**Kick-off: four-axis palletizing robot arm**

Integrators of packing lines want an arm that lifts cartons and sacks off a conveyor and stacks them on pallets. The load stays level throughout and turns only about the vertical. We plan 1,200 arms a year.

**Work**
- Payload 110 kg, gripper included; reach 2.4 m.
- 1,800 cycles an hour at full payload, 2 m across and back at 1.7 m from the swing axis, with half a turn of a 600 × 400 mm load on the way.
- At a pallet centre 1.4 m from the swing axis, the tool face must get from 0.4 m below the mounting plane to 1.6 m above it.
- Swing of 300° in all.
- Repeatability 0.5 mm.
- 20,000 working hours before a main gear is changed.

**Surroundings**
- Indoors, with carton dust and hosing down: IP67 for drives and electronics.
- When power fails, the load must stay up. A fitter must be able to free any single axis with the drives off.
- If control is lost at full speed, the arm must stop at the end of its range. Repairs afterwards are acceptable.
- Damaged cables must be changeable with the arm on its pedestal.

**Fits to**
- Pedestal: eight M20 threads on an 800 mm circle, at 37.5° and 52.5° in each quadrant. Two opposite ones are opened to 35 mm for location.
- Gripper: ISO 9409-1-125-6-M10, with twelve 24 V signal lines and air at 10 bar.
- Our separate cabinet: 480 V servo supply and 24 V.
- Base with its plugs within 1.3 × 0.8 m; mass at most 1,100 kg.

**Cost:** 24,000 dollars to build, without the cabinet.

**Means:** we machine, weld, form sheet, coat and assemble. Foundries, forges, extruders, moulders, gear and motor makers and electronics houses supply us as any machine builder is supplied.

# The design

## What the brief asks of the axes

1,800 cycles an hour leave 1.0 s each way. Two metres at a radius of 1.7 m are 1.18 rad, so axis 1 needs 4 × 1.18 / 1² = 4.7 rad/s² and peaks at 135°/s. I set 145°/s. Half a turn of the load in that second peaks at 360°/s, so axis 4 gets 400°/s.

Lower arm 945 mm, upper arm 1,025 mm, shoulder 260 mm out and 742.5 mm up, flange 220 mm beyond the wrist pivot. The elbow may open to 155°, so reach is 260 + √(945² + 1,025² − 2 × 945 × 1,025 × cos 155°) + 220 = 2,403 mm.

## Keeping weight off the arm

| Choice | Taken | Rejected, and why |
|---|---|---|
| Level load | Two rods and a triangular link | A driven tilt axis: another motor, gear and cable set at the far end |
| Elbow drive | Crank and rod from the shoulder | Motor and gear at the elbow: 72 kg × 9.81 × 0.945 = 670 N m more on axis 2 |
| Gravity | Carried by the motors | A balancer: the drives can hold the arm without one |
| Swing drive | Motor 210 mm beside a hollow gear | Motor on the axis: it blocks the way for the cables |
| Pivots at elbow and wrist | Two stub shafts each | One through shaft: cables would have to go round it |

The cost aim favours the choices taken: four drives, three identical large motors and two shoulder gears of one size.

## Torque needed and torque given

Link masses are estimates: wrist 52 kg, upper arm 60, triangle and rods 38, lower arm 134.

- Axis 2 holds (110 + 52 + 60 + 38) × 9.81 × 0.945 + 134 × 9.81 × 0.47 = 3,000 N m.
- Axis 3 holds 162 × 9.81 × 1.025 + 60 × 9.81 × 0.3 = 1,800 N m.
- Axis 1 turns about 820 kg m², rotor included: 820 × 4.7 = 3,850 N m.
- Axis 4: 110 × (0.6² + 0.4²) / 12 × 12.6 = 60 N m for the load alone.

| Axis | Motor × ratio × 0.85 | Used, rated / peak | Gear, rated / peak |
|---|---|---|---|
| 1 | 36 × 166 → 5,090 N m | 5,050 / 8,000 | 5,390 / 13,475 |
| 2 | 36 × 201 → 6,150 | 5,350 / 9,000 | 5,390 / 13,475 |
| 3 | 36 × 201 → 6,150 | 5,350 / 8,000 | 5,390 / 13,475 |
| 4 | 5.6 × 57 → 271 | 270 / 750 | 412 / 1,029 |

Axis 1 at 145°/s turns its motor at 4,020 rpm, of 4,500 allowed. Its 22:118 gear pair comes before the 31:1 reducer, which divides the pair's play: 0.3 mm at a radius of 177 mm, over 31, is 0.13 mm at full reach.

The crank and the arm's tail are 400 mm long. At the elbow's limits the rod's lever shrinks to 400 × cos 65° = 169 mm, so peak torque puts 47 kN into the rod. That sizes its 22208 bearings and its pins, which are held on both sides in forks.

The crank hangs on nine M16 screws. Friction holds 9 × 125 kN × 0.15 × 0.095 m = 16,000 N m against 8,000. A pilot centres it, and one diamond pin sets only its angle.

## Levelling through the whole range

Payload and wrist pull at the linkage with 162 × 9.81 × 0.22 = 350 N m. The upper rod's pivots lie 240 mm forward and 180 up from elbow and wrist. With the upper arm raised by 20° the lever is 300 × sin 16.9° = 87 mm, which gives 4 kN. I allow 8 kN for acceleration. Spherical roller bearings forgive small misalignment of the pins, and acetal washers keep the rods from rolling over.

## Pieces, materials and processes

| Pieces | Material and process | What that asks of the shape |
|---|---|---|
| Base, frame, arms, crank, rods, triangle, wrist housing, motor adapters | Ductile iron, sand cast, machined | 1.5° draft, 3 mm stock, cored boxes |
| Stub shafts, rod and fork pins, fork sleeves, stop pin | 42CrMo4, turned; bearing seats ground | Steps that fall away from the widest collar or head |
| Cable sleeve, tool flange | C45, turned | Ground land on the sleeve for the oil seal |
| Rod caps | Aluminium 6061, turned | One chucking, then a grease hole |
| Connection box, brackets | DC01 sheet, laser cut, bent where needed | Press-in nuts |
| Board housing | Aluminium A356, sand cast | Bosses that run up to the rim |
| Housing lid, motor covers | Aluminium 5052, laser cut | Flat |
| Liner; washers and guide rings | HDPE; acetal, injection moulded | Draft, even walls |
| Shoulder buffers; dampers and stop sleeve | Polyurethane; NBR, moulded | Pads have a peg against turning |
| Gaskets | NBR or sponge, die cut | Flat rings |

At 1,200 a year, patterns for eleven iron castings are soon paid for. Welded boxes would need cutting, jigs and stress relief for every arm. Casting also puts the iron where it works: 16 mm walls in the frame's cheeks, 9 mm in most of the upper arm. Opposed bearing seats at elbow and wrist are bored straight through, and circlips serve as shoulders.

Motors, reducers, bearings, seals, the ground pinion and connectors are bought.

## When control is lost

Four polyurethane buffers end axes 2 and 3. At 5.3 kN/mm, a stroke of 23 mm takes ½ × 5.3 × 23² = 1,400 J at about 122 kN; I estimate 1,380 J for the worst overrun. Axis 1 has a 40 mm pin that meets a block on the base. Peak torque loads it with 8,000 / 0.278 = 29 kN. A crash bends it, and it is changed from above. At 1.7 m the swing brings it 820 × 2.53² / 2 = 2,600 J, and more at full reach; whether the bent pin still stops the arm has to be worked out.

Each motor has a brake. 45 N m × 201 = 9,000 N m holds three times the weight on axis 2. Four buttons behind a hatch release one brake each from the 24 V supply. Without a balancer the arm drops when axis 2 or 3 is freed, so it must be propped first.

## Cables through a turning middle

The looms hang through a 108 mm sleeve on axis 1, lined with plastic. Even if only their upright 0.41 m twisted, ±165° would be 400° a metre, so I specify cable for 450. Gripper lines cross elbow and wrist on the pivot axes, where they bend but hardly stretch.

The sheet box behind the base only sheds drips and drains. Boards and battery sit in a small sealed housing inside it, which costs less than sealing the whole box.

## Assembly and service

1. Bolt gear and frame to the base; fit sleeve, liner and the first motor.
2. Put the lower arm between the cheeks and screw it to the left gear through the empty right bore; add adapter and motor.
3. Slide in the crank; add right gear, adapter and motor.
4. Hang the upper arm, drive rod, wrist, triangle and levelling rods.
5. Add box, looms and board housing. The looms' carrier is screwed down from above, so cables are changed on the pedestal.
6. Meter in the oil and calibrate.

## Check against the brief

| Target | Verdict |
|---|---|
| 110 kg at 2.4 m | Reach met: 2,403 mm. Holding torque met: 3,000 and 1,800 of 5,350 N m on axes 2 and 3; strength missed in the frame's left cheek and the right elbow shaft, elsewhere to be tested |
| 1,800 cycles/h with half a turn | To be tested; axis 1 needs 3,850 of 5,050 N m |
| −0.4 to +1.6 m at 1.4 m | Met: −0.45 to +1.79 m |
| 300° swing | Met: 330° |
| 0.5 mm repeatability | To be tested |
| 20,000 h | To be tested; about 27,000 estimated for axis 1's gear; the shoulder gears' life has yet to be calculated from their duty |
| IP67 | To be tested |
| Holds without power, single release | Met: brakes hold three times the weight; release needs the cabinet's 24 V |
| Stops after loss of control | Axes 1 to 3 to be tested; missed on axis 4, which has no hard stop, so a runaway could wind up the gripper's lines. It needs a trailing stop between wrist and tool flange, as a fixed one can't allow 600° of travel; its strength has to be worked out from the runaway's energy |
| Cables changed on the pedestal | Met: with the lid off, board housing and looms' carrier are unscrewed from above |
| Pedestal, gripper, services, supply | Met: eight M20 on 800 mm, two with 35 mm sleeves; six M10 on 125 mm; twelve lines and air at 10 bar; 480 V and 24 V |
| 1.3 × 0.8 m | Met: 1.14 × 0.72 m with plugs |
| 1,100 kg | To be checked: the pieces as drawn add up to 985 kg, or about 1,000 with oil and cables, which is the mass I state. That leaves about 100 kg for the heavier cheek, the stronger elbow shaft and the axis 4 stop, which must be weighed once drawn |
| 24,000 dollars | Not costed; served by passive levelling, shared drives, castings and the drip-proof box. Suppliers' prices are needed to settle it |

Weak spots, of which I accept only the first:

- Axis 1's motor runs out at about 2,050 cycles an hour.
- The right elbow shaft also carries the levelling link. If both peak loads act one way, its screwed root may open; this is to be tested, and until then I count it as missed. An open root can tire and drop the arm, so collar and thread must grow until the preload keeps it closed under both peaks, which may take a larger seal and lug.
- The left cheek and gear alone carry the lower arm's tilting moment. I estimate a stress amplitude of 115 MPa in the frame, with one corner higher. Over 36 million cycles that leaves cast iron too little margin against a crack that drops the arm: the cheek needs more iron and that corner a larger radius, sized by a fatigue calculation and paid for in mass.
- A full-speed crash may make iron yield locally and takes the left gear to its momentary limit, so frame, lower arm, crank and both shoulder gears are inspected afterwards. That leaves the gear no margin, and if it breaks the arm drops: its peak moment must be calculated before release.

I haven't yet drawn the axis 4 stop, the stronger elbow shaft or the heavier cheek in the model below. All three hold up its release, as does the calculation of the left gear's peak moment.

design.py (build123d, millimetres) builds the pieces and their assembly, and ends with product, the parts list, where each made piece names the folder of its shop programs. Part 1 of 4:

FILE: design.py
"""Four-axis palletizing robot: 110 kg, 2,403 mm reach, three parallelograms.

Each link is drawn about its own pivot, x forward, y to the robot's left, z up. The robot faces +y of the product."""
import math
from functools import cache
from typing import NamedTuple

from build123d import *


class Round(NamedTuple):
    """A circle that an outline wraps. Its other points are corners (u, v, radius). Outlines run anticlockwise."""
    u: float
    v: float
    r: float


class Facing(NamedTuple):
    """Round machined faces, d across, that look along way; high is the most metal that stands over them."""
    at: list
    way: tuple
    d: float
    inner: float = 0
    high: float = 4


class Seat(NamedTuple):
    """A stepped bore with a lead-in: steps are (diameter, depth), the last tapped if there is a pitch; groove is (diameter, floor's depth, width)."""
    at: tuple
    way: tuple
    steps: list
    cored: float = 0
    pitch: float = 0
    groove: tuple = ()


class LineBore(NamedTuple):
    """Seats of one diameter in two walls, which one pass of the boring bar finishes. Each wall is (from, to) along way from at;
    grooves are (diameter, from, to) for circlips, and faces (diameter, from, to) the stock that a T-slot cutter takes between the walls."""
    at: tuple
    way: tuple
    d: float
    walls: list
    cored: float
    grooves: list = []
    faces: list = []


class Drilling(NamedTuple):
    """Holes d across. With tap, the thread's length, d is the thread; sink is a counterbore (diameter, depth)."""
    at: list
    way: tuple
    d: float
    depth: float
    tap: float = 0
    sink: tuple = ()
    pitch: float = 0
    ream: bool = False
    point: float = 0


class Casting(NamedTuple):
    """A raw casting: its skin, less the rooms that cores form, plus the bosses that stand in those."""
    skin: Part
    rooms: list
    bosses: list = []


class Strip(NamedTuple):
    """Bent sheet: the corners of its middle line, and holes as (leg, distance along it, z, size); narrow is the end legs' width.
    A hole's size is a diameter, a press-in nut such as "M5", (diameter, across two flats), or (length, width, corner radius)."""
    line: list
    thick: float
    wide: float
    holes: list
    narrow: float = 0


class Pad(NamedTuple):
    piece: str
    long: float
    wide: float
    thick: float


class Stop(NamedTuple):
    """The seat of pads that stand side by side at ys: its middle, and the angle at which it looks, from forward toward up."""
    x: float
    z: float
    angle: float
    ys: tuple
    pad: Pad


class Motor(NamedTuple):
    side: float
    long: float
    flange: float
    pilot: float
    circle: float
    screw: int
    shaft: float
    shaft_long: float
    key: tuple
    stack: float
    gear_screw: int


class Reducer(NamedTuple):
    body: float
    flange: float
    flange_from: float
    flange_to: float
    circle: float
    screws: int
    screw: int
    bore: float
    carrier: float
    gap: float
    seal: float
    bearing: float
    discs: float
    cranks: float
    sun: float
    gear: float
    hollow: float


class Taper(NamedTuple):
    """A taper roller bearing's data sheet; the cones meet at apex, slant away from a roller's middle."""
    bore: float
    outside: float
    wide: float
    cone: float
    cup: float
    corner: float
    roller: float
    rollers: int
    angle: float
    lean: float
    apex: float
    slant: float


# Skeleton
SHOULDER_OUT, SHOULDER_UP = 260, 742.5
LOWER_LONG, UPPER_LONG, CRANK_LONG = 945, 1025, 400
FLANGE_OUT, FLANGE_DOWN = 220, 251.5
REAR_X, REAR_Z = -260, 150  # lower levelling rod, from shoulder and elbow
FRONT_X, FRONT_Z = 240, 180  # upper levelling rod, from elbow and wrist
AXIS_2, AXIS_3 = 33.5, 37.5
RANGE_1, RANGE_2, RANGE_3, RANGE_4 = (-165, 165), (-40, 85), (-20, 120), (-300, 300)
ELBOW_SWING = 65  # the most by which axes 2 and 3 differ
PAYLOAD, MASS = 110, 1000

# Shop practice
DRAFT, STOCK, LEAD_IN = 1.5, 3, 0.8
LEAN = math.tan(math.radians(DRAFT))
PITCH = {3: 0.5, 4: 0.7, 5: 0.8, 6: 1, 8: 1.25, 10: 1.5, 12: 1.75, 16: 2, 20: 2.5}
CLEAR = {3: 3.4, 4: 4.5, 5: 5.5, 6: 6.6, 8: 9, 10: 11, 12: 13.5, 16: 17.5, 20: 24}
FINE = 1.5  # pitch of shaft ends, lock nuts and oil plugs
SLIP, SNUG, TIGHT, RUBBER_TIGHT = 0.04, 0.03, 0.06, 0.3  # play of a pilot; interference of a spherical bearing, of a taper bearing or cap, and of a seal's rubber coat
PRESS_NUTS = {4: (5.5, 7, 3.2), 5: (6.5, 8.5, 4.2), 6: (8, 10, 5.1)}  # hole in the sheet, outside, height
TOOTHED = 0.7  # a toothed washer, pressed flat
CIRCLIPS = {68: (71, 2.5), 80: (83.5, 2.5), 90: (93.5, 3)}  # DIN 472, by bore: the groove's diameter and the ring's thickness
CIRCLIP_PLAY = 0.15
TOOLING = 6.8  # holes by which castings are screwed to their fixtures
FORE, AFT, LEFT, RIGHT, UP, DOWN = (1, 0, 0), (-1, 0, 0), (0, 1, 0), (0, -1, 0), (0, 0, 1), (0, 0, -1)
SIDES = ((1, LEFT), (-1, RIGHT))

# Drives
LARGE = Motor(side=180, long=207, flange=16, pilot=130, circle=215, screw=10, shaft=32, shaft_long=58, key=(10, 8, 40), stack=106, gear_screw=8)
SMALL = Motor(side=124, long=160, flange=12, pilot=95, circle=145, screw=8, shaft=19, shaft_long=30, key=(6, 6, 18), stack=44, gear_screw=6)
TURN = Reducer(body=398, flange=440, flange_from=57, flange_to=75, circle=418, screws=16, screw=12, bore=356, carrier=320, gap=3, seal=14, bearing=22, discs=50, cranks=125, sun=160, gear=14, hollow=140)
LIFT = Reducer(body=284, flange=344, flange_from=97, flange_to=117, circle=316, screws=16, screw=12, bore=262, carrier=232, gap=6, seal=12, bearing=18, discs=40, cranks=64, sun=30, gear=12, hollow=0)
TWIST = Reducer(body=148, flange=184, flange_from=38, flange_to=50, circle=168, screws=12, screw=8, bore=132, carrier=110, gap=4, seal=7, bearing=10, discs=22, cranks=33, sun=18, gear=6, hollow=0)
CARRIER_NOSE = 160
TURN_PILOT, TURN_BAND, TURN_BAND_FROM = 380, 420, 37
MODULE, PINION_TEETH, WHEEL_TEETH, BACKLASH = 3, 22, 118, 0.15
TURN_RATIO, LIFT_RATIO, TWIST_RATIO = 31, 201, 57
SHAFT_COLLAR, CHAMBER = 6, 32  # a motor's shaft shoulder, and the room for plugs under its cover
PINION_LONG, PINION_WIDE, PINION_HUB = 62, 28, 56
WHEEL_FROM, WHEEL_WIDE, WHEEL_RIM, WHEEL_WEB, WHEEL_WINDOW = 151, 18, 12, 6, 60  # a light wheel: the motor has to speed it up at every swing
COVER, GASKET, SQUEEZED = 4, 1.5, 1.2
SPONGE, COVER_LAND, COVER_LAND_HIGH = 2, 8, 1.4  # a large motor's gasket is closed-cell NBR sponge, and its cover is screwed down on four lands

# Base
BASE_R, SKIRT, BASE_TOP, NECK_R, NECK_TOP, BASE_WALL = 328, 18, 195, 200, 225, 15
BASE_REAR, REAR_HALF, BOX_TOP = -385, 219, 200
RIB = (200, 219)
PAN_R, PAN_ANGLES, PAN_RIB = 308, (-100, -70, -20, 20, 70, 100), 18  # the bottom plate's screws go into ribs, slim enough to freeze with the wall
FOOT = [(197, 197, 12), (380, 197, 12), (380, 332, 16), (352, 360, 16), (197, 360, 12)]
FOOT_TOP, FLOOR_CIRCLE, FLOOR_ANGLES = 48, 800, (37.5, 52.5)
FOOT_HOLES, SPOT_FACE = [(335, 308), (290, 308)], 1  # M12, for levelling screws; how deep the floor washers' seats are cut
GUIDE_D, GUIDE_LONG, GUIDE_DEEP = 35, 36, 18  # two DIN 179 bushes locate the base on its pedestal
PORT_AT, PORT_COVER, PORT_SCREWS = (-308, 185, 210), (64, 60), 44  # a spare cable port
STOP_R, STOP_TOP = 278, 265
STOP_D, STOP_LONG, STOP_HEAD, STOP_BOSS, BUFFER_D, BUFFER_BORE = 40, 125, 48, 45, 54, 39  # the pin's buffer meets the block 1.3 degrees past the range; in a crash the pin bends, and is changed from above
CARRIER_CIRCLE, CARRIER_GRIP, NECK_GROOVE, NECK_SEAL, NECK_DRAIN = 280, 40, 180, 30, 213
SLEEVE_D, SLEEVE_BORE, SLEEVE_LONG, SLEEVE_FLANGE, SLEEVE_RIM, SLEEVE_CIRCLE, SLEEVE_LAND = 120, 108, 252, 156, 6, 140, 30
SLEEVE_GROOVE, SLEEVE_GROOVE_DEEP = 128, 2.3  # a face seal to ISO 3601-2: the O-ring lies clear of the groove's wall, and the sleeve's flange squeezes it
LINER_WALL, LINER_LONG, LINER_MOUTH = 3.5, 272, 8.5  # the liner covers the sleeve's bore and both its rims

# Frame
RING_FROM, RING_TO, RING_R, FOOT_R, GEAR_ROOM_R, GEAR_ROOM_TOP, DECK = 300, 345, 232, 205, 186, 404, 440
CHEEK_IN, CHEEK_OUT, CHEEK_FACE, CHEEK_R, CHEEK_WALL = 115, 196, 205, 192, 16
HORN_FACE, HORN_R = 212, 52
RIGHT_CHEEK = [(32, 408, 24), (380, 408, 30), Round(SHOULDER_OUT, SHOULDER_UP, CHEEK_R), (150, 926, 300), Round(SHOULDER_OUT + REAR_X, SHOULDER_UP + REAR_Z, HORN_R), (28, 680, 400)]
LEFT_CHEEK = [(50, 408, 24), (380, 408, 30), Round(SHOULDER_OUT, SHOULDER_UP, CHEEK_R), Round(225, SHOULDER_UP, 175)]
CHEEK_WINDOW = [Round(192, 484, 34), Round(296, 484, 34)]
CHEEK_MOUTH = [(100, 592, 18), Round(SHOULDER_OUT, SHOULDER_UP, LIFT.body / 2 + 8), (100, 790, 18)]  # each cheek is a box, whose inner wall opens round the reducer
CHEEK_FLOOR, CHEEK_DRAIN, CHEEK_RING = 450, 24, 33  # its hollow drains into the window's rear end; the ring takes the reducer's screws
MOTOR_R, MOTOR_ANGLE = MODULE * (PINION_TEETH + WHEEL_TEETH) / 2, 120
CLIP_DECK, MAST_LEG = 496, 48
MAST_X, MAST_Y, MAST_FOOT, MAST_CLIP, MAST_SLOPE, MAST_SCREWS = 178, 28, DECK + 4, 586, 52, (-8, 12)
OUTPUT_FACE = CHEEK_FACE - LIFT.flange_from
ADAPTER_FLANGE, ADAPTER_DRUM, ADAPTER_LONG, ADAPTER_R, OIL_R = 15, 63, 120, 136, 112

# Lower arm
LOWER_SIDE = [Round(0, 0, 160), (144, 260, 2000), (130, 600, 2500), (102, 800, 600), Round(0, LOWER_LONG, 62), (-48, 720, 1500), (-44, 420, 1500), (-56, 170, 70)]
LOWER_FRONT = [(104, -200), (104, 260, 3000), (111, 750, 200), (142, 872, 60), (142, 1030)]  # half width, height
LOWER_ROOM = [(-5, 124, 20), (132, 124, 20), (126, 260, 1500), (110, 590, 300), (103, 655, 24), (-14, 740, 20), (-14, 246, 30), (-5, 216, 30)]
LOWER_WINDOW = [(10, 420, 30), (90, 420, 30), (76, 655, 30), (0, 655, 30)]
LOWER_WEB, LOWER_WALL, LOWER_INSIDE, HUB_FACE, HUB_CIRCLE = -26, 12, 84, 74, 210
ROOT_FACE, ROOT_ANGLE, ROOT_RAMP = 44, 50, (-45, 55)  # toward the arm the hub rises from 34 thick to 64, where slewing bends it
HUB_DISH, HUB_DISH_FLOOR = 82, 81
EAR_IN, EAR_FACE, EAR_SHOULDER = 88, 146, 101

# Crank and drive rod
CRANK_SIDE = [Round(0, 0, 130), (-170, 8, 80), Round(-CRANK_LONG, 0, 63), (-230, -86, 400)]
CRANK_PLAN = [(-480, -67, 1), (-232, -67, 100), (-135, -104, 100), (150, -104, 1), (150, -60, 1), (-112, -60, 40), (-205, 62, 45), (-480, 62, 1)]
CLAMP_POINT = (-335, -28)
LUG_R, LUG_IN, LUG_OUT = 213, -62, -107  # the crank's stop lug
FORK_FACE, FORK_GAP, DRIVE_EYE, DRIVE_HALF = 70, 30.5, 60, 25
FORK_LAND, FORK_LAND_D = 28.3, 74  # the milled faces in a fork, 0.3 from the rod's guide rings
PIN_HEAD, PIN_LAND, PIN_SEAT, PIN_HEAD_LONG, PIN_BEARING = 60, 50, 40, 20, 23
LOCK_R, LOCK_DEEP, LOCK_ANGLES = 36, 4, {"crank": -60, "upper arm": 37}  # the screw and washer at a pin's rim
FORK_SEAL, GUIDE_FLANGE = 14.2, 3  # where the seals start, from the middle of the drive rod's eye; what its guide rings stand out
THROUGH_CIRCLE, POST_HALF, CRANK_GROOVE, DOWEL_D, DOWEL_LONG = 190, 17, 214, 12, 40
DIAMOND_D, DIAMOND_LAND, DIAMOND_WAIST = 11.95, 2, 9  # the pilot centres the crank; one diamond pin, relieved toward it, only clocks it

# Upper arm
UPPER_SIDE = [Round(-CRANK_LONG, 0, 63), (-325, -24, 60), (-85, -20, 60), Round(0, 0, 58), (95, 8, 120), (290, 18, 800), Round(UPPER_LONG, 0, 49), (660, 102, 3000), (70, 172, 700), (-250, 78, 400)]
UPPER_PLAN = [(67, -490), (67, -330, 500), (80, -100, 500), (80, 80, 500), (72, 280, 1500), (60, 1100)]  # half width, length
UPPER_WALL, ELBOW_LUG, WRIST_LUG = 9, (42, 84), (34, 66)
TIP_SIDE = [(890, -37, 60), (925, -31, 60), (1000, -38, 24), (1000, 39, 24), (948, 53, 60), (910, 66, 60)]  # the hollow narrows, so that the walls thicken toward the wrist's prongs
TIP_PLAN = [(63, 915, 60), (48, 985, 20), (48, 1100)]
SLOT_R = 32  # the round ends of the slots at elbow and wrist
UPPER_PAD, UPPER_PAD_FACE = [(138, 6, 4), (242, 18, 4), (234, 48, 4), (146, 44, 4)], 80.5
UPPER_WINDOWS = [((-306, 30), (-250, 30), 13), ((-185, 32), (-125, 32), 13), ((45, 100), (175, 88), 24), ((592, 54), (676, 44), 26), ((836, 26), (920, 16), 20)]
UPPER_CLAMPS, UPPER_CLAMP_FACES = [(256, 84), (730, 40)], [(58, 70), (50, 62)]
CLAMP_LONG, CLAMP_HIGH, CLAMP_WIDE, CLAMP_SCREWS, CLAMP_BORE, CLAMP_GAP = 50, 36, 30, 33, 22, 0.6  # DIN 3015, group 3

# Levelling linkage
EYE_R, EYE_WIDE, EYE_GAP, EYE_SHOULDER = 43, 46, 4, 9
ROD_CRANK, ROD_KNEE = 68, 170
CAP_D, CAP_HIGH = 74, 6
THRUST_D, PLASTIC_PLAY, PLASTIC_TIGHT = 72, 0.2, 0.24  # the washers and rings that keep the rods from rolling on their spherical bearings
LINK_MID, LINK_IN, LINK_HUB, LINK_SHOULDERS = -191, -170, (-150, -250), (-180, -206)
LINK_SPAN = sum(LINK_SHOULDERS) / 2  # midway between the triangle's bearings

# Wrist
WRIST_IN, WRIST_OUT, WRIST_FACE, WRIST_SHOULDER, WRIST_HORN = 70, 112, 118, 82, 116
WRIST_RIGHT = [Round(0, 0, 51), (112, -142, 30), (268, -142, 24), (262, 20, 400), Round(FRONT_X, FRONT_Z, 38), (148, 22, 45), (62, 22, 30)]
WRIST_LEFT = [Round(0, 0, 51), (112, -142, 30), (268, -142, 16), (268, -88, 24), (150, -20, 150)]
WRIST_DECK, WRIST_UNDER, WRIST_R, WRIST_BACK = -100, -160, 104, 85
TOOL_D, TOOL_CIRCLE, TOOL_PILOT, TOOL_RECESS, TOOL_INNER = 160, 125, 80, 8, 54  # ISO 9409-1-125-6-M10
TOOL_THICK = FLANGE_DOWN + WRIST_UNDER - TWIST.flange_to
TOOL_RIM, TOOL_DRAIN = 3, 27
GAUGE_WIDE, GAUGE_THICK, GAUGE_LONG, GAUGE_Y = 25, 16, 45, -100.2  # the block that axis 4 is calibrated against; it lies against the reducer's flange

# Shafts and pins, as steps of (diameter, from, to)
RELIEF = 2.4  # under a thread's diameter
ROOT, STOUT_ROOT = 24, 36  # the threads that they are screwed in by, ROOT long


def pin_root(pilot, deep, d=ROOT):
    return [(d, -deep - 3 - ROOT, -deep - 3), (d - RELIEF, -deep - 3, -deep), (pilot - SLIP, -deep, 0)]


ELBOW_ROOT = pin_root(45, 14, STOUT_ROOT) + [(60, 0, 16), (50.02, 16, 35), (50 - RELIEF, 35, 38), (50, 38, 51)]
ROD_PIN = pin_root(30, 9) + [(40, 0, 13), (30.02, 13, 29.5), (30 - RELIEF, 29.5, 32.5), (30, 32.5, 42)]
ELBOW_SHAFT = ELBOW_ROOT
LINK_SHAFT = ELBOW_ROOT + [(45, 51, 77), (40.02, 77, 137.5), (40 - RELIEF, 137.5, 140.5), (40, 140.5, 152)]
WRIST_SHAFT = pin_root(36, 5) + [(45, 0, 15.5), (40.02, 15.5, 31.5), (40 - RELIEF, 31.5, 34.5), (40, 34.5, 46)]
FORK_PIN = [(PIN_SEAT - SLIP, 22 - 2 * FORK_FACE, -PIN_BEARING / 2 - FORK_FACE), (PIN_SEAT + 0.02, -PIN_BEARING / 2 - FORK_FACE, PIN_BEARING / 2 - FORK_FACE),
            (PIN_LAND - SLIP, PIN_BEARING / 2 - FORK_FACE, -PIN_HEAD_LONG), (PIN_HEAD - SLIP, -PIN_HEAD_LONG, 0)]
FORK_SLEEVE_LONG, FORK_SLEEVE_END = FORK_FACE - PIN_BEARING / 2, 20
CHAMFER = 1
KEYS = {ROOT: (17, 14), STOUT_ROOT: (24, 20)}  # hexagon sockets, across flats and deep, by which the roots are tightened to 400 and 1,200 N m
BEARINGS = {  # sizes and grams
    30210: (Taper(50, 90, 21.75, 20, 17, 1.5, 9.4, 20, 15.996, 14.12, -127.99, 143.474), 540),
    32008: (Taper(40, 68, 19, 19, 14.5, 1, 6.6, 22, 13.856, 12.358, -114.304, 126.157), 270),
    22206: ((30, 62, 20), 290),
    22208: ((40, 80, 23), 530),
}

# Connection box
BOX_REAR, BOX_HALF, BOX_KNEE, SHEET, LID, LID_REAR = -605, 297, -440, 3, 2, -627
BOX_MID, BOX_HIGH = (SKIRT + BOX_TOP) / 2, BOX_TOP - SKIRT
BOX_FLANGE, BOX_SCREW_IN, BOX_SCREW_Y, BOX_SCREW_Z, RAIL_SCREW_Y = 31, 21, 180, 50, 215
HATCH_Y, HATCH_WIDE, HATCH_HIGH = -17, 182, 152
POWER_AT, USER_AT, SIGNAL_AT, AIR_AT, SPARE_AT = (-172, 124), (215, 124), (-226, 66), (145, 60), (115, 128)  # y, z on the rear plate
HEAVY_SCREWS, HEAVY_CUTOUT = (32, 103), (35, 86)  # size 16 B bulkhead housing
AIR_PORTS, AIR_PORT_LONG, SOCKET_BACK = (48, 72, 96), 34, 46
PANEL_HOLE, SOCKET_HOLE = 20.3, (25.3, 23.7)  # M20 x 1.5; M25 x 1.5 with two flats
USER_EDGE, USER_SCREWS = 97, [(106, 36), (106, 172)]  # the user plate's seam
HATCH_HOLES = [(84, 32), (84, 109), (84, 186), (-116, 32), (-116, 186)]
BASE_CLIPS = {"left": (-338, 56, 0, 18), "arm": (-338, 0, 0, 22), "right": (-338, -52, 0, 13)}  # x, y, heading, bundle
SHELF_X, SHELF_HIGH, SHELF_WIDE, SHELF_SCREWS = (-416, -362, -314), 20, 176, [(-403, -40), (-403, 40)]  # the looms' carrier: its heel, step and lip; its screws lie outside the casting
BASE_EARTH, PAN_EARTH, PLATE_EARTH, RING_LUG = (BASE_REAR, -153, 140), (-455, -215), (-236, 160), 1.2
FLOOR_BOLT_LONG, FLOOR_WASHER = 110, 8  # 36 of thread in the pedestal under the guide sleeves, and 54 elsewhere
ANCHORED = FLOOR_BOLT_LONG - FLOOR_WASHER - FOOT_TOP  # how far the bolts reach into the pedestal
FLOOR_CABLES = -1080  # where they are cut off; they lie on the floor, and don't hang down a pedestal
BRACKET_X, BRACKET_Z, BRACKET_SOCKET, BRACKET_AIR = 292, 64, (-150, 2), (-150, -34)

# The sealed housing of boards and battery, behind the hatch
BAY, BAY_WALL, BAY_RIM, BAY_TOP, BAY_POSTS = (-555, -435, -112, 128), 6, 15, 176, 42  # its inside, from x to x and from y to y
BAY_FEET, BAY_FOOT = [(-495, BAY[2] - 26), (-495, BAY[3] + 26)], 7  # lugs, screwed down from above
BAY_SCREWS = [(x, y) for x in (BAY[0] - 9, BAY[1] + 9) for y in (-108, -31, 47, 124)] + [(-495, y) for y in (BAY[2] - 9, BAY[3] + 9)]
GUARD_END, BUTTON_FACE, BUTTON_WALL, BUTTON_D, BUTTON_PITCH = -597, -561, 8, 19, 34
BUTTONS = [(BUTTON_FACE, HATCH_Y + BUTTON_PITCH * (1.5 - k), BOX_MID) for k in range(4)]  # axes 1 to 4
BAY_GLANDS = {name: ((x, y, 125), side) for names, y, side in ((("left", "arm"), BAY[3] + 10, LEFT), (("box", "right"), BAY[2] - 10, RIGHT)) for name, x in zip(names, (-465, -525))}
GLAND_PAD_R, GLAND_PAD_THICK = 20, 12  # each gland's boss runs up to the rim, which feeds it
RESOLVER_BOARD, RESOLVER_BOARD_AT = (100, 120), (-495, 19)
BRAKE_BOARD, BRAKE_BOARD_AT = (100, 60), (-495, -75)
BOARD_THICK, BOARD_INSET = 1.6, 5
BATTERY_AT, BATTERY_SCREWS = (-495, 102), 88


# Places of holes, shared by the pieces, their screws and the machines
def polar(r, angle):
    return r * math.cos(math.radians(angle)), r * math.sin(math.radians(angle))


def ring(centre, way, circle, count, start=None):
    """Even places on a bolt circle about z or y; they straddle the x axis unless start is given."""
    x, y, z = centre
    spots = [polar(circle / 2, (180 / count if start is None else start) + 360 * k / count) for k in range(count)]
    return [(x + u, y + v, z) if way[2] else (x + u, y, z + v) for u, v in spots]


def pair(middle, apart):
    return [(middle[0], middle[1] + s * apart / 2, middle[2]) for s in (1, -1)]


def tapped(at, way, d, long):
    return Drilling(at, way, d, long + 3 * PITCH[d], tap=long)


def pin_seat(at, way, depth):
    return Seat(at, way, [(30, 10), (ROOT, depth)], pitch=FINE)


def oil_way(at, way, depth):
    """For a DIN 906 plug, M12 x 1.5."""
    return Drilling([at], way, 12, depth, tap=13, pitch=FINE)


def both_ends(*span):
    """A span that ends in (from, to), and its mirror image."""
    return [span, (*span[:-2], -span[-1], -span[-2])]


def circlip_groove(bore, shoulder):
    """Its ring is the shoulder that a bearing stops on, from above."""
    d, thick = CIRCLIPS[bore]
    return d, shoulder - thick, shoulder + CIRCLIP_PLAY


def zero_dot(at, way):
    """It stands opposite its fellow when the axis is at zero."""
    return Drilling([at], way, 4, 1, point=1.2)


def stop_for(pad, face, swing, lever, *ys, pivot=(0, 0)):
    """Pads that stand STOP_GAP from a link that has swung so far. Its face is (the angle at which it looks, its distance from the pivot), and they lie lever along it."""
    angle = face[0] - swing
    middle = Vector(pivot) + Vector(polar(face[1] + STOP_GAP + pad.thick, angle)) + Vector(polar(lever, angle + 90))
    return Stop(middle.X, middle.Y, angle + 180, ys, pad)


def damper_cuts(stops):
    """Each damper has a screw in its middle, and a peg against turning."""
    cuts = {}
    for name, (x, z, angle, ys, _) in stops.items():
        u, v = polar(1, angle)
        cuts["damper", name] = tapped([(x, y, z) for y in ys], (u, 0, v), 6, 12)
        cuts["peg", name] = Drilling([(x - v * PEG_AT, y, z + u * PEG_AT) for y in ys], (u, 0, v), PEG_D, PEG_LONG + 1, point=0.3 * PEG_D)
    return cuts


def fork_cuts(link):
    u, v = polar(LOCK_R, LOCK_ANGLES[link])
    return {
        "fork face": Facing([(-CRANK_LONG, -FORK_FACE, 0)], RIGHT, 104),
        "pin head": Seat((-CRANK_LONG, -FORK_FACE, 0), RIGHT, [(PIN_HEAD, PIN_HEAD_LONG)], cored=42),
        "far face": Facing([(-CRANK_LONG, FORK_FACE, 0)], LEFT, 104),
        "fork": LineBore((-CRANK_LONG, 0, 0), RIGHT, PIN_LAND, [(FORK_LAND - STOCK, FORK_FACE - PIN_HEAD_LONG), (-FORK_FACE, STOCK - FORK_LAND)], 42, faces=both_ends(FORK_LAND_D + 3, FORK_LAND - STOCK - 1, FORK_LAND)),
        "lock": Drilling([(u - CRANK_LONG, -FORK_FACE, v)], RIGHT, 6, 21, tap=18, sink=(20, LOCK_DEEP)),
    }


CORNERS = ((1, 1), (-1, 1), (-1, -1), (1, -1))
MOTOR_X, MOTOR_Y = polar(MOTOR_R, MOTOR_ANGLE)
THROUGH_BOLTS = [polar(THROUGH_CIRCLE / 2, post + off) for post in (60, 180, 300) for off in (-POST_HALF, 0, POST_HALF)]
DOWEL_ANGLES = (30, 210)  # the carrier is sold with two pin holes; the crank takes the first
DOWELS = [polar(THROUGH_CIRCLE / 2, angle) for angle in DOWEL_ANGLES]
FLOOR_BOLTS = [polar(FLOOR_CIRCLE / 2, quarter + angle) for quarter in (0, 90, 180, 270) for angle in FLOOR_ANGLES]
PAN_SCREWS = [polar(PAN_R, angle) for angle in PAN_ANGLES] + [(-366, -170), (-366, 170)]
LID_SCREWS = [(-360, -85), (-360, 85)]
DAMPER = Pad("Damper", 62, 40, 25)  # 90 Shore A, 4 kN/mm: a pair gives 11 when it takes the 520 J of one arm that runs into the other, and its screws lie 14 deep
BUFFER = Pad("Shoulder buffer", 80, 44, 46)  # polyurethane rubber, 58 Shore D, 5.3 kN/mm: it takes 1,400 J in 23, and its screw lies 34 deep
SPACER, PEG_D, PEG_LONG, PEG_AT, SEAT_RIM = 4, 8, 5, 20, 4
STOP_GAP = 4  # from a link at the end of its range to its pad; seat and striking face are as cast, and stray by 1.5 each
# With the payload at full speed, and gravity's work, axis 3 brings its buffer 1,050 J at most (20 of stroke, 105 kN), and axis 2 1,380 J (23, 121 kN).
ARM_TOE, ARM_BACK, CRANK_HEEL, CRANK_NOSE, CRANK_BACK, TAIL_UNDER = (-40, 72), (180, 55), (258.5, 130), (55, 0), (76.1, -34), (271, 17.4)  # the faces that meet them
TOE_LEVER, TOE_Y, BACK_LEVER, PILLAR_FOOT = 210, 72, 272, 18
FRAME_STOPS = {name: stop_for(BUFFER, *stop, pivot=(SHOULDER_OUT, SHOULDER_UP)) for name, stop in {
    "axis 2 forward": (ARM_TOE, RANGE_2[1], TOE_LEVER, TOE_Y),
    "axis 2 back": (ARM_BACK, RANGE_2[0], -BACK_LEVER, -92.5),
    "axis 3 up": (CRANK_HEEL, RANGE_3[0], -152, -85),
    "axis 3 down": (CRANK_NOSE, RANGE_3[1], LUG_R - BUFFER.long / 2, -85),
}.items()}
LOWER_STOPS = {
    "elbow shut": stop_for(DAMPER, CRANK_BACK, ELBOW_SWING, 355, -47, 47),
    "elbow open": stop_for(DAMPER, TAIL_UNDER, -ELBOW_SWING, -200, -58, 58, pivot=(0, LOWER_LONG)),
}
STOP_PIN = [(STOP_D - 2 * SLIP, RING_TO - STOP_LONG - DECK, 0), (STOP_HEAD, 0, SPACER)]
MARK_SCREWS, MARK_AT, POINTER_X = 16, (-RING_R - 4, 0, 326), -241
ARM_MARK_AT = (SHOULDER_OUT, CHEEK_IN + 21, SHOULDER_UP + REAR_Z + HORN_R)
GAUGE_SEAT = (305, -170, 932)  # for the calibration tool; a screw keeps its thread clean
CLIP_REACH = 9  # a P-clip's screw, beyond the bundle's edge
FRAME_CLIPS = {"left": (125, 66, 35, 18), "right": (128, -42, 170, 13)}  # x, y, heading, bundle
WRIST_CLIP_Y, WRIST_CLIP_Z, SIDE_CLIP = 20, -128, (150, -72, 45, 15)
OIL_FILLER = (-112, -50, DECK - 2)
CLAMP_PAD, CLAMP_PLATE, CLAMP_PLATE_Y = -43, (48, 100), -22
LOWER_CLAMPS = [(LOWER_WEB, 265), (CLAMP_PAD, 495)]  # the outside of the wall, and the height
BRACKET_SCREWS = [(232, BRACKET_Z + z) for z in (-24, 24)]


def clip_screw(x, y, heading, bundle):
    u, v = polar(bundle / 2 + CLIP_REACH, heading - 90)
    return x + u, y + v


BASE_CUTS = {
    "pads": Facing([(x, y, 0) for x, y in FLOOR_BOLTS], DOWN, 74),
    "under": Facing([(0, 0, NECK_TOP - CARRIER_GRIP)], DOWN, 320, 240),
    "neck": Facing([(0, 0, NECK_TOP)], UP, 2 * NECK_R + 6, 120),
    "seal": Seat((0, 0, NECK_TOP), UP, [(CARRIER_NOSE, 4), (150, NECK_SEAL)], cored=130),
    "groove": Facing([(0, 0, NECK_TOP - 2.3)], UP, NECK_GROOVE + 8, NECK_GROOVE, 2.3),
    "drain": oil_way((0, NECK_R + 1, NECK_DRAIN), LEFT, 128),
    "carrier": Drilling(ring((0, 0, NECK_TOP), UP, CARRIER_CIRCLE, 16), UP, CLEAR[16], CARRIER_GRIP + 4),
    "stop": Facing([(-STOP_R, 0, STOP_TOP)], UP, 130),
    "floor": Drilling([(x, y, FOOT_TOP + SPOT_FACE) for x, y in FLOOR_BOLTS], UP, CLEAR[20], FOOT_TOP + SPOT_FACE + STOCK + 1, sink=(45, SPOT_FACE)),
    **{("guide", k): Seat((*FLOOR_BOLTS[k], 0), DOWN, [(GUIDE_D, GUIDE_DEEP)], cored=CLEAR[20]) for k in (0, 4)},
    "port": Drilling([PORT_AT], UP, 20, 34, point=6),
    "port screws": tapped(ring(PORT_AT, UP, PORT_SCREWS, 2, 0), UP, 4, 10),
    "earth": tapped([BASE_EARTH], AFT, 6, 12),
    "pan": tapped([(x, y, SKIRT) for x, y in PAN_SCREWS], DOWN, 6, 12),
    "lid": tapped([(x, y, BOX_TOP) for x, y in LID_SCREWS], UP, 6, 12),
    "box": tapped([(BASE_REAR, s * BOX_SCREW_Y, BOX_MID + t * BOX_SCREW_Z) for s, t in CORNERS], AFT, 6, 12),
    "mark": tapped(pair((POINTER_X - 21, 0, STOP_TOP), MARK_SCREWS), UP, 4, 10),
    "jacks": Drilling([(s * x, t * y, FOOT_TOP + SPOT_FACE) for x, y in FOOT_HOLES for s, t in CORNERS], UP, 12, FOOT_TOP - SKIRT + 6, tap=FOOT_TOP - SKIRT + 5),
}
FRAME_CUTS = damper_cuts(FRAME_STOPS) | {
    "foot": Facing([(0, 0, RING_FROM)], DOWN, 2 * RING_R - 16, 360),
    "pilot": Seat((0, 0, RING_FROM), DOWN, [(TURN_PILOT, 42)], cored=2 * GEAR_ROOM_R),
    "case": tapped(ring((0, 0, RING_FROM), DOWN, TURN.circle, TURN.screws), DOWN, TURN.screw, 26),
    "stop face": Facing([(STOP_R, 0, RING_TO)], DOWN, 2 * STOP_BOSS - 4),
    "stop": Seat((STOP_R, 0, RING_TO), DOWN, [(STOP_D, DECK - RING_TO + 1)], cored=STOP_D - 4),
    "stop lock": tapped([(STOP_R, -STOP_HEAD / 2 - 5.5, DECK)], UP, 6, 12),
    "motor face": Facing([(MOTOR_X, MOTOR_Y, DECK)], UP, 252, 110),
    "motor pilot": Seat((MOTOR_X, MOTOR_Y, DECK), UP, [(LARGE.pilot, 8)], cored=116),
    "motor": tapped(ring((MOTOR_X, MOTOR_Y, DECK), UP, LARGE.circle, 4, MOTOR_ANGLE + 45), UP, LARGE.screw, 22),
    "sleeve face": Facing([(0, 0, DECK)], UP, 164, 100),
    "sleeve seal": Facing([(0, 0, DECK - SLEEVE_GROOVE_DEEP)], UP, SLEEVE_GROOVE, 100),
    "sleeve bore": Seat((0, 0, GEAR_ROOM_TOP), DOWN, [(SLEEVE_D, DECK + STOCK + 1 - GEAR_ROOM_TOP)], cored=112),
    "sleeve": tapped(ring((0, 0, DECK), UP, SLEEVE_CIRCLE, 4), UP, 6, 12),
    "oil face": Facing([OIL_FILLER], UP, 28),
    "oil": Drilling([OIL_FILLER], UP, 16, 36, tap=16, pitch=FINE),
    "horn face": Facing([(SHOULDER_OUT + REAR_X, -HORN_FACE, SHOULDER_UP + REAR_Z)], RIGHT, 92, high=25),
    "horn": pin_seat((SHOULDER_OUT + REAR_X, -HORN_FACE, SHOULDER_UP + REAR_Z), RIGHT, 44),
    "clips": tapped([(*clip_screw(*clip), CLIP_DECK) for clip in FRAME_CLIPS.values()], UP, 6, 12),
    "tooling": Drilling([(x, s * y, DECK - 4) for x, y in ((242, 62), (334, 22)) for s in (1, -1)], UP, TOOLING, DECK - RING_TO - 7),
    "mast": tapped([(MAST_X, y, MAST_FOOT) for y in MAST_SCREWS], UP, 6, 12),
    "mark": tapped(pair(MARK_AT, MARK_SCREWS), AFT, 4, 10),
    "arm mark": tapped(ring(ARM_MARK_AT, UP, MARK_SCREWS, 2, 0), UP, 4, 10),
    "gauge": tapped([GAUGE_SEAT], UP, 12, 19),
}
for s, side in SIDES:
    centre = (SHOULDER_OUT, s * CHEEK_FACE, SHOULDER_UP)
    FRAME_CUTS |= {
        ("face", s): Facing([centre], side, 372, 270),
        ("pilot", s): Seat(centre, side, [(LIFT.body, 44)], cored=276),
        ("case", s): tapped(ring(centre, side, LIFT.circle, LIFT.screws), side, LIFT.screw, 24),
        ("tooling", s): Drilling([(x, s * CHEEK_OUT, z) for x, z in ((85, 585), (372, 575))], side, TOOLING, CHEEK_OUT - CHEEK_IN + 2),
    }
ADAPTER_CUTS = {
    "flange": Facing([(0, 0, 0)], DOWN, LIFT.flange + 6, LIFT.bore - SLIP, high=9),
    "spigot": Facing([(0, 0, -5)], DOWN, LIFT.bore + 6, 226),
    "heads": Facing(ring((0, 0, ADAPTER_FLANGE), UP, LIFT.circle, LIFT.screws), UP, 22),
    "bolts": Drilling(ring((0, 0, ADAPTER_FLANGE), UP, LIFT.circle, LIFT.screws), UP, CLEAR[LIFT.screw], ADAPTER_FLANGE + 0.5),
    "motor face": Facing([(0, 0, ADAPTER_LONG)], UP, 246, 110),
    "pilot": Seat((0, 0, ADAPTER_LONG), UP, [(LARGE.pilot, 18)], cored=122),
    "motor": tapped(ring((0, 0, ADAPTER_LONG), UP, LARGE.circle, 4), UP, LARGE.screw, 22),
    "oil face": Facing(ring((0, 0, ADAPTER_DRUM - 1), UP, 2 * OIL_R, 2), UP, 24),
    "oil": Drilling(ring((0, 0, ADAPTER_DRUM - 1), UP, 2 * OIL_R, 2), UP, 16, 24, tap=18, pitch=FINE),
    "jacks": Drilling(ring((0, 0, ADAPTER_FLANGE + 1), UP, LIFT.circle, 2, 0), UP, 8, 23, tap=19.5),
}
LOWER_CUTS = damper_cuts(LOWER_STOPS) | {
    "hub face": Facing([(0, OUTPUT_FACE, 0)], LEFT, 250, 144),
    "hub pilot": Seat((0, OUTPUT_FACE, 0), LEFT, [(CARRIER_NOSE, 3.5)], cored=152),
    "hub": Drilling(ring((0, ROOT_FACE, 0), RIGHT, HUB_CIRCLE, 24), RIGHT, CLEAR[12], OUTPUT_FACE - ROOT_FACE + 4, sink=(20, HUB_FACE - ROOT_FACE + 13)),
    **{("clamp", z): Drilling(pair((x, 0, z), CLAMP_SCREWS), AFT, CLEAR[6], LOWER_WEB + LOWER_WALL - x + 3) for x, z in LOWER_CLAMPS},
    "ears": LineBore((0, 0, LOWER_LONG), LEFT, 90 - TIGHT, both_ends(EAR_IN, EAR_FACE), 72, both_ends(*circlip_groove(90, EAR_SHOULDER))),
    ("zero", 2): zero_dot((0, LOWER_FRONT[0][0], 210), LEFT),
    ("zero", 3): zero_dot((0, EAR_IN + 8, LOWER_LONG + 59.5), UP),
    "hub tooling": Drilling(ring((0, HUB_DISH_FLOOR, 0), RIGHT, 90, 2, 0), RIGHT, TOOLING, OUTPUT_FACE - HUB_DISH_FLOOR),
}
for s, side in SIDES:
    LOWER_CUTS |= {
        ("ear face", s): Facing([(0, s * EAR_FACE, LOWER_LONG)], side, 114),
        ("tooling", s): Drilling([(100, s * 112, 380)], side, TOOLING, 114 - LOWER_INSIDE),
    }
CRANK_CUTS = fork_cuts("crank") | {
    "hub face": Facing([(0, -OUTPUT_FACE, 0)], RIGHT, 240, 144),
    "hub pilot": Seat((0, -OUTPUT_FACE, 0), RIGHT, [(CARRIER_NOSE, 3.5)], cored=152),
    "groove": Facing([(0, 2.3 - OUTPUT_FACE, 0)], RIGHT, CRANK_GROOVE + 8, CRANK_GROOVE, 2.3),
    "hub": Drilling([(u, -OUTPUT_FACE, v) for u, v in THROUGH_BOLTS], RIGHT, 16, 39, tap=35.5),  # blind, as they lie in the oil
    "dowel": Drilling([(u, -OUTPUT_FACE, v) for u, v in DOWELS[:1]], RIGHT, DOWEL_D, DOWEL_LONG / 2 + 2, ream=True),
    "clamp point": Drilling([(CLAMP_POINT[0], -FORK_FACE, CLAMP_POINT[1])], RIGHT, 20, 5, point=6),
    "tooling": Drilling([(x, LUG_OUT, z) for x, z in ((-150, 78), (-182, 36), (-124, -88), (-122, -68))], RIGHT, TOOLING, 72),
}
UPPER_CUTS = fork_cuts("upper arm") | {"zero": zero_dot((0, 80, 70), LEFT)}
for s, side in SIDES:
    UPPER_CUTS |= {
        ("elbow face", s): Facing([(0, s * ELBOW_LUG[1], 0)], side, 84),
        ("elbow", s): Seat((0, s * ELBOW_LUG[1], 0), side, [(45, 15), (STOUT_ROOT, 53)], pitch=FINE),
        ("wrist face", s): Facing([(UPPER_LONG, s * WRIST_LUG[1], 0)], side, 66),
        ("wrist", s): Seat((UPPER_LONG, s * WRIST_LUG[1], 0), side, [(36, 6), (ROOT, 43)], pitch=FINE),
    }
    for k, ((x, z), (inside, outside)) in enumerate(zip(UPPER_CLAMPS, UPPER_CLAMP_FACES)):
        UPPER_CUTS["clamp", k, s] = Drilling([(x, s * outside, z + t * CLAMP_SCREWS / 2) for t in (1, -1)], side, TOOLING, outside - inside + 2)
ROD_TOOLING = 240  # from each eye
DRIVE_ROD_CUTS = {"tooling": Drilling([(0, -15, z) for z in (ROD_TOOLING, LOWER_LONG - ROD_TOOLING)], RIGHT, TOOLING, 31)}
for z in (0, LOWER_LONG):
    DRIVE_ROD_CUTS |= {
        ("face", z): Facing([(0, -DRIVE_HALF, z)], RIGHT, 2 * DRIVE_EYE + 4, 60),
        ("back", z): Facing([(0, DRIVE_HALF, z)], LEFT, 2 * DRIVE_EYE + 4, 60),
        ("eye", z): Seat((0, -DRIVE_HALF, z), RIGHT, [(80 - SNUG, DRIVE_HALF + PIN_BEARING / 2), (72, 2 * DRIVE_HALF + 0.5)], cored=64, groove=(CIRCLIPS[80][0], DRIVE_HALF - PIN_BEARING / 2, CIRCLIPS[80][1] + CIRCLIP_PLAY)),
        ("seal", z): Seat((0, DRIVE_HALF, z), LEFT, [(80 - SNUG, DRIVE_HALF - FORK_SEAL)], cored=72),
    }

def eye_cuts(x, z, s):
    """A levelling rod's eye, whose cap lies on side s."""
    at = (x, s * EYE_WIDE / 2, z)
    return {("face", x, z): Facing([at], (0, s, 0), 2 * EYE_R + 4, 40), ("back", x, z): Facing([(x, -at[1], z)], (0, -s, 0), 2 * EYE_R + 4, 40),
            ("eye", x, z): Seat(at, (0, s, 0), [(62 - SNUG, EYE_WIDE - EYE_SHOULDER), (52, EYE_WIDE + 0.5)], cored=44)}


LOWER_ROD_CUTS = eye_cuts(0, 0, -1) | eye_cuts(0, LOWER_LONG, -1) | {"tooling": Drilling([(-ROD_CRANK, -12, z) for z in (ROD_TOOLING, LOWER_LONG - ROD_TOOLING)], RIGHT, TOOLING, 25)}
UPPER_ROD_CUTS = eye_cuts(0, 0, 1) | eye_cuts(UPPER_LONG, 0, -1) | {"tooling": Drilling([(x, -11, 0) for x in (ROD_TOOLING, UPPER_LONG - ROD_TOOLING)], RIGHT, TOOLING, 23)}
LINK_CUTS = {
    "inner face": Facing([(0, LINK_HUB[0], 0)], LEFT, 116),
    "outer face": Facing([(0, LINK_HUB[1], 0)], RIGHT, 116),
    "cover": Seat((0, LINK_HUB[1], 0), RIGHT, [(90, 8)], cored=58),
    "hub": LineBore((0, LINK_SPAN, 0), RIGHT, 68 - TIGHT, [(0, LINK_SPAN - LINK_HUB[1] - 8), (LINK_SPAN - LINK_HUB[0], 0)], 58, both_ends(*circlip_groove(68, LINK_SHOULDERS[0] - LINK_SPAN))),
    "rear face": Facing([(REAR_X, -HORN_FACE, REAR_Z)], RIGHT, 84),
    "rear": pin_seat((REAR_X, -HORN_FACE, REAR_Z), RIGHT, 56),
    "front face": Facing([(FRONT_X, LINK_IN, FRONT_Z)], LEFT, 84),
    "front": pin_seat((FRONT_X, LINK_IN, FRONT_Z), LEFT, 45),
    "relief": Facing([(FRONT_X, LINK_IN - 36, FRONT_Z)], RIGHT, 42, high=12),
    "tooling": Drilling([(x, LINK_MID + 18, z) for x, z in ((-195, 138), (182, 158))], LEFT, TOOLING, 37),
}
WRIST_CUTS = {
    "horn face": Facing([(FRONT_X, -WRIST_HORN, FRONT_Z)], RIGHT, 76),
    "horn": pin_seat((FRONT_X, -WRIST_HORN, FRONT_Z), RIGHT, 46),
    "ears": LineBore((0, 0, 0), RIGHT, 68 - TIGHT, both_ends(WRIST_IN, WRIST_FACE), 54, both_ends(*circlip_groove(68, WRIST_SHOULDER))),
    "deck": Facing([(FLANGE_OUT, 0, WRIST_DECK)], UP, 158, 80),
    "motor pilot": Seat((FLANGE_OUT, 0, WRIST_DECK), UP, [(SMALL.pilot, 14)], cored=87),
    "motor": tapped(ring((FLANGE_OUT, 0, WRIST_DECK), UP, SMALL.circle, 4), UP, SMALL.screw, 16),
    "under": Facing([(FLANGE_OUT, 0, WRIST_UNDER)], DOWN, 2 * WRIST_OUT + 4, 110),
    "pilot": Seat((FLANGE_OUT, 0, WRIST_UNDER), DOWN, [(TWIST.body, 9)], cored=122),
    "case": tapped(ring((FLANGE_OUT, 0, WRIST_UNDER), DOWN, TWIST.circle, TWIST.screws), DOWN, TWIST.screw, 16),
    "filler": oil_way((FLANGE_OUT + WRIST_R, 0, -124), FORE, 45),
    "zero": zero_dot((FLANGE_OUT + WRIST_R, 0, -138), FORE),
    "gauge": tapped([(FLANGE_OUT, GAUGE_Y, WRIST_UNDER)], DOWN, 6, 12),
    "back clips": tapped([(WRIST_BACK, s * (WRIST_CLIP_Y + 7.5 + CLIP_REACH), WRIST_CLIP_Z) for s in (1, -1)], AFT, 6, 12),
    "tooling": Drilling([(104, y, -116) for y in (-58, 58)], UP, TOOLING, 25),
    "bracket": tapped([(x, -WRIST_OUT, z) for x, z in BRACKET_SCREWS], RIGHT, 6, 12),
}
for s, side in SIDES:
    WRIST_CUTS |= {
        ("ear face", s): Facing([(0, s * WRIST_FACE, 0)], side, 92),
        ("clip", s): tapped([(clip_screw(*SIDE_CLIP)[0], s * WRIST_OUT, clip_screw(*SIDE_CLIP)[1])], side, 6, 12),
        ("tooling", s): Drilling([(x, s * WRIST_OUT, z) for x, z in ((72, -32), (214, -84))], side, TOOLING, 33),
    }
TOOL_CUTS = {
    "tool": tapped(ring((0, 0, 0), DOWN, TOOL_CIRCLE, 6), DOWN, 10, 18),
    "dowel": Drilling([(TOOL_CIRCLE / 2, 0, 0)], DOWN, 10, 14, ream=True),
    "carrier": Drilling(ring((0, 0, TOOL_RECESS), DOWN, TOOL_INNER, 6), DOWN, CLEAR[10], TOOL_THICK - TOOL_RECESS + 1, sink=(18, 11)),
    "drain": Drilling([(-TOOL_D / 2, 0, TOOL_DRAIN)], AFT, 16, 26, tap=21, sink=(22, 6), pitch=FINE),
    "tooling": Drilling(ring((0, 0, 0), DOWN, TOOL_CIRCLE, 2, 60), DOWN, TOOLING, TOOL_THICK + TOOL_RIM + 1),
    "zero": zero_dot((TOOL_D / 2, 0, TOOL_THICK - 4), FORE),
    "sump": Drilling([(0, 0, TOOL_THICK)], UP, 10, 20, point=3),
    "passage": Drilling([(26 - TOOL_D / 2, 0, TOOL_DRAIN)], AFT, 8, TOOL_D / 2 - 26),
}
FORK_PIN_CUTS = {
    "puller": tapped([(0, 0, 0)], UP, 16, 20),
    "sleeve": tapped([(0, 0, FORK_PIN[0][1])], DOWN, 12, 35),
    "lock": Facing([(LOCK_R, 0, -LOCK_DEEP)], UP, 20),
}
FORK_SLEEVE_CUTS = {"screw": Drilling([(0, 0, 0)], UP, CLEAR[12], FORK_SLEEVE_END + 1, sink=(20, 13))}
ROD_CAP_CUTS = {"grease": Drilling([(0, 0, CAP_HIGH)], UP, 6, 13, tap=12)}
SLEEVE_CUTS = {"screws": Drilling(ring((0, 0, SLEEVE_RIM), UP, SLEEVE_CIRCLE, 4), UP, CLEAR[6], SLEEVE_RIM + 1),
               "liner": Drilling(ring((0, 0, SLEEVE_RIM), UP, SLEEVE_CIRCLE, 2, 0), UP, 4, SLEEVE_RIM + 3, tap=SLEEVE_RIM + 2)}


def key_pilot(steps):
    """The hole that a shaft's hexagon socket is broached in, with room for the chips."""
    flats, deep = KEYS[steps[0][0]]
    return Drilling([(0, 0, steps[-1][2])], UP, flats + 0.5, deep + 3, point=0.3 * (flats + 0.5))


def board_screws(size, at=(0, 0)):
    return [(at[0] + s * (size[0] / 2 - BOARD_INSET), at[1] + t * (size[1] / 2 - BOARD_INSET)) for s, t in CORNERS]


def cover_screws(motor):
    return [polar(motor.circle / 2 - motor.screw - 10, angle) for angle in (45, 135, 225, 315)]


HATCH_SCREWS = [(s * (HATCH_HIGH / 2 - 10), t * (HATCH_WIDE / 2 - 10)) for s, t in CORNERS]  # z, y
RAIL_SCREWS = [(BOX_REAR + SHEET / 2 + BOX_SCREW_IN, s * RAIL_SCREW_Y) for s in (1, -1)]
PLATE_SCREWS = [(s * (BOX_HALF - BOX_SCREW_IN), BOX_MID + t * (BOX_SCREW_Z + 10)) for s, t in CORNERS]
BOARD_SCREWS = board_screws(RESOLVER_BOARD, RESOLVER_BOARD_AT) + board_screws(BRAKE_BOARD, BRAKE_BOARD_AT)
BATTERY_HOLES = [(BATTERY_AT[0] + s * BATTERY_SCREWS / 2, BATTERY_AT[1]) for s in (1, -1)]
HEAVY_HOLES = {at: [(at[0] + s * HEAVY_SCREWS[0] / 2, at[1] + t * HEAVY_SCREWS[1] / 2) for s, t in CORNERS] for at in (POWER_AT, USER_AT)}
BAY_CUTS = {
    "rim": Facing([(sum(BAY[:2]) / 2, sum(BAY[2:]) / 2, BAY_TOP)], UP, 310, 110),
    "lid": Drilling([(*at, BAY_TOP) for at in BAY_SCREWS], UP, 5, 16, tap=14),
    "feet": Drilling([(*at, SKIRT + BAY_FOOT + SPOT_FACE) for at in BAY_FEET], UP, CLEAR[6], BAY_FOOT + 2, sink=(15, SPOT_FACE)),
    "boards": tapped([(*at, BAY_POSTS) for at in BOARD_SCREWS], UP, 3, 8),
    "battery": tapped([(*at, BAY_POSTS) for at in BATTERY_HOLES], UP, 4, 10),
    "buttons": Drilling(BUTTONS, AFT, BUTTON_D + 0.2, BUTTON_WALL + 1),
    **{("gland", name): Drilling([at], side, 25, GLAND_PAD_THICK + 5.5, tap=GLAND_PAD_THICK + 2 * FINE, pitch=FINE) for name, (at, side) in BAY_GLANDS.items()},
}
BOX_SIDE = Strip(
    [(BOX_REAR + 1.5 * SHEET, BOX_FLANGE - BOX_HALF), (BOX_REAR + 1.5 * SHEET, -BOX_HALF), (BOX_KNEE, -BOX_HALF), (BASE_REAR - SHEET / 2, -REAR_HALF), (BASE_REAR - SHEET / 2, 14 - BOX_SCREW_Y)], SHEET, BOX_HIGH,
    [(0, BOX_FLANGE - BOX_SCREW_IN, s * (BOX_SCREW_Z + 10), "M5") for s in (1, -1)] + [(3, REAR_HALF - BOX_SCREW_Y, s * BOX_SCREW_Z, 7) for s in (1, -1)])
REAR_OPENINGS = ([(*POWER_AT, (*HEAVY_CUTOUT[::-1], 3)), (*SIGNAL_AT, SOCKET_HOLE), (*PLATE_EARTH, 6)] + [(*at, "M4") for at in HEAVY_HOLES[POWER_AT]] + [(*at, 6) for at in PLATE_SCREWS]
                 + [(*USER_AT, (118, 48, 4)), (*AIR_AT, 42), (*SPARE_AT, 42)] + [(*at, "M5") for at in USER_SCREWS]
                 + [(HATCH_Y, BOX_MID, (HATCH_HIGH - 38, HATCH_WIDE - 38, 8))] + [(HATCH_Y + y, BOX_MID + z, "M5") for z, y in HATCH_SCREWS] + [(*at, 4) for at in HATCH_HOLES])
USER_OPENINGS = [(z, y, size) for y, z, size in  # x up, y to the left
                 [(*USER_AT, (*HEAVY_CUTOUT[::-1], 3)), (*AIR_AT, PANEL_HOLE), (*SPARE_AT, PANEL_HOLE)] + [(*at, "M4") for at in HEAVY_HOLES[USER_AT]] + [(*at, 6) for at in USER_SCREWS + PLATE_SCREWS if at[0] > 0]]
REAR_PLATE = Strip(  # x forward, y up from the box's floor, z to the right
    [(BOX_FLANGE, SHEET / 2), (0, SHEET / 2), (0, BOX_HIGH - SHEET / 2), (BOX_FLANGE, BOX_HIGH - SHEET / 2)], SHEET, 2 * BOX_HALF + SHEET,
    [(1, z - SKIRT - SHEET / 2, -y, size) for y, z, size in REAR_OPENINGS] + [(leg, at, y, "M5") for leg, at in ((0, BOX_FLANGE - BOX_SCREW_IN), (2, BOX_SCREW_IN)) for _, y in RAIL_SCREWS], 2 * (BOX_HALF - BOX_FLANGE - 2))
USER_BRACKET = Strip(
    [(218, -WRIST_OUT - SHEET / 2), (BRACKET_X, -WRIST_OUT - SHEET / 2), (BRACKET_X, -202)], SHEET, 116,
    [(0, x - 218, z - BRACKET_Z, 7) for x, z in BRACKET_SCREWS] + [(1, -y - WRIST_OUT - SHEET / 2, z, size) for y, z, size in ((*BRACKET_SOCKET, SOCKET_HOLE), (*BRACKET_AIR, PANEL_HOLE), (-163, 36, PANEL_HOLE))])
CABLE_BRACKET = Strip(  # x to the left, y up from its foot
    [(MAST_Y - MAST_LEG, SHEET / 2), (MAST_Y, SHEET / 2), (MAST_Y, MAST_CLIP - MAST_FOOT + 24)], SHEET, 44, [(0, y + MAST_LEG - MAST_Y, 0, 7) for y in MAST_SCREWS] + [(1, MAST_CLIP - MAST_FOOT - SHEET / 2, 0, "M6")])
LOOM_CARRIER = Strip(  # x forward, y up from the bottom plate, z to the right; its front lip stands on the plate
    [(SHELF_X[0], SHEET / 2), (SHELF_X[1], SHEET / 2), (SHELF_X[1], SHELF_HIGH - SHEET / 2), (SHELF_X[2], SHELF_HIGH - SHEET / 2), (SHELF_X[2], 0)], SHEET, SHELF_WIDE,
    [(0, x - SHELF_X[0], -y, 7) for x, y in SHELF_SCREWS] + [(2, x - SHELF_X[1], -y, "M6") for x, y in (clip_screw(*clip) for clip in BASE_CLIPS.values())])
ZERO_POINTER = Strip([(-30, 1), (0, 1), (0, 38)], 2, 32, [(0, 9, s * MARK_SCREWS / 2, CLEAR[4]) for s in (1, -1)] + [(1, 28, 0, (12, 2, 0.9))])
PAN_HOLES = ([(x, y, 7) for x, y in PAN_SCREWS] + [(x, y, 6) for x, y in RAIL_SCREWS]
             + [(*at, "M6") for at in (*BAY_FEET, *SHELF_SCREWS, PAN_EARTH)] + [(x, s * 150, 8) for x in (-560, -410, 0) for s in (1, -1)])  # the last are drains


# Ways of shaping
def tangents(circles):
    """The outward normal of the straight from each circle to the next."""
    normals = []
    for (u0, v0, r0), (u1, v1, r1) in zip(circles, circles[1:] + circles[:1]):
        run = Vector(u1 - u0, v1 - v0)
        way, lean = run.normalized(), (r0 - r1) / run.length
        normals.append(way * lean + Vector(way.Y, -way.X) * math.sqrt(1 - lean * lean))
    return normals


def contour(outline, level=0, inset=0, along="z"):
    """An outline as straights and arcs, square to an axis at that level; (u, v) are the other two axes in their order."""
    normals = tangents([p if isinstance(p, Round) else (p[0], p[1], 0) for p in outline])
    lay = {"x": lambda p: (level, p.X, p.Y), "y": lambda p: (p.X, level, p.Y), "z": lambda p: (p.X, p.Y, level)}[along]
    arcs = []
    for k, point in enumerate(outline):
        before, after, centre, r = normals[k - 1], normals[k], Vector(point[0], point[1]), point[2]
        if not isinstance(point, Round):
            r = math.copysign(r, before.cross(after).Z)
            centre -= (before + after) * (r / (1 + before.dot(after)))
        middle = Vector((after - before).Y, -(after - before).X).normalized() * math.copysign(1, r)
        arcs.append([lay(centre + n * (r - inset)) for n in (before, middle, after)])
    return Wire([edge for k, arc in enumerate(arcs) for edge in (Edge.make_line(arcs[k - 1][2], arc[0]), Edge.make_three_point_arc(*arc))])


def plate(outline, start, end, edge=0, mid=None, along="y", inset=0, lean=LEAN):
    """An outline raised from start to end, drafted away from mid (the parting), its rims rounded by edge or (start's, end's)."""
    mid = start if mid is None else mid
    axis = getattr(Axis, along.upper())
    with BuildPart() as body:
        if len(outline) == 1:
            u, v, r = outline[0]
            levels = sorted({start, mid, end})
            add(turned([(0, levels[0]), *((r - inset - lean * abs(w - mid), w) for w in levels), (0, levels[-1])], {"y": (u, 0, v), "z": (u, v, 0), "x": (0, u, v)}[along], tuple(axis.direction)))
        elif lean:
            loft([Face(contour(outline, w, inset + lean * abs(w - mid), along)) for w in sorted({start, mid, end})], ruled=True)
        else:
            extrude(Face(contour(outline, start, inset, along)), end - start, dir=axis.direction)
        for level, r in zip((start, end), edge if isinstance(edge, tuple) else (edge, edge)):
            if r:
                fillet(body.edges().filter_by_position(axis, level - 0.01, level + 0.01), r)
    return body.part


def stacked(*sections):
    """A loft through outlines, each at its height."""
    with BuildPart() as body:
        loft([Face(contour(outline, z)) for outline, z in sections], ruled=True)
    return body.part


def oblong(u0, u1, v0, v1, r):
    return [(u0, v0, r), (u1, v0, r), (u1, v1, r), (u0, v1, r)]


def swung(outline, angle, u=0, v=0):
    """An outline of corners, turned about the origin and then shifted."""
    c, s = polar(1, angle)
    return [(u + c * a - s * b, v + s * a + c * b, r) for a, b, r in outline]


def octagon(side, corner, r):
    """A square whose corners are cut at that distance from its middle."""
    flat = corner * math.sqrt(2) - side / 2
    return [p for quarter in (0, 90, 180, 270) for p in swung([(side / 2, -flat, r), (side / 2, flat, r)], quarter)]


def both_sides(rows, inset=0, flip=False):
    """The outline of rows (half width, place along the link, radius), mirrored about the middle."""
    half = [(w - inset, s, r[0] if r else 1) for w, s, *r in rows]
    whole = half + [(-w, s, r) for w, s, r in reversed(half)]
    return [(s, -w, r) for w, s, r in whole] if flip else whole


def sculpted(side, across, along, edge, inset=0, mid=0):
    """A link from two views: its drafted side outline, cut to the widths of across, and rounded where the two meet."""
    with BuildPart() as body:
        add(plate(side, -160, 160, mid=mid, inset=inset))
        add(plate(across, -400, 400, along=along, lean=0), mode=Mode.INTERSECT)
        flanks = [face for face in body.faces() if abs(face.normal_at().Y) > 0.1]
        rims = [e for face in flanks for e in face.edges()]
        fillet([e for e in rims if rims.count(e) == 1], edge)
    return body.part


def turned(profile, at=(0, 0, 0), way=UP):
    """A profile of (radius, height), or (radius, height, corner radius), revolved about way."""
    with BuildPart() as body:
        revolve(section(profile), Axis.Z)
    return body.part if (at, way) == ((0, 0, 0), UP) else body.part.moved(toward(at, way))
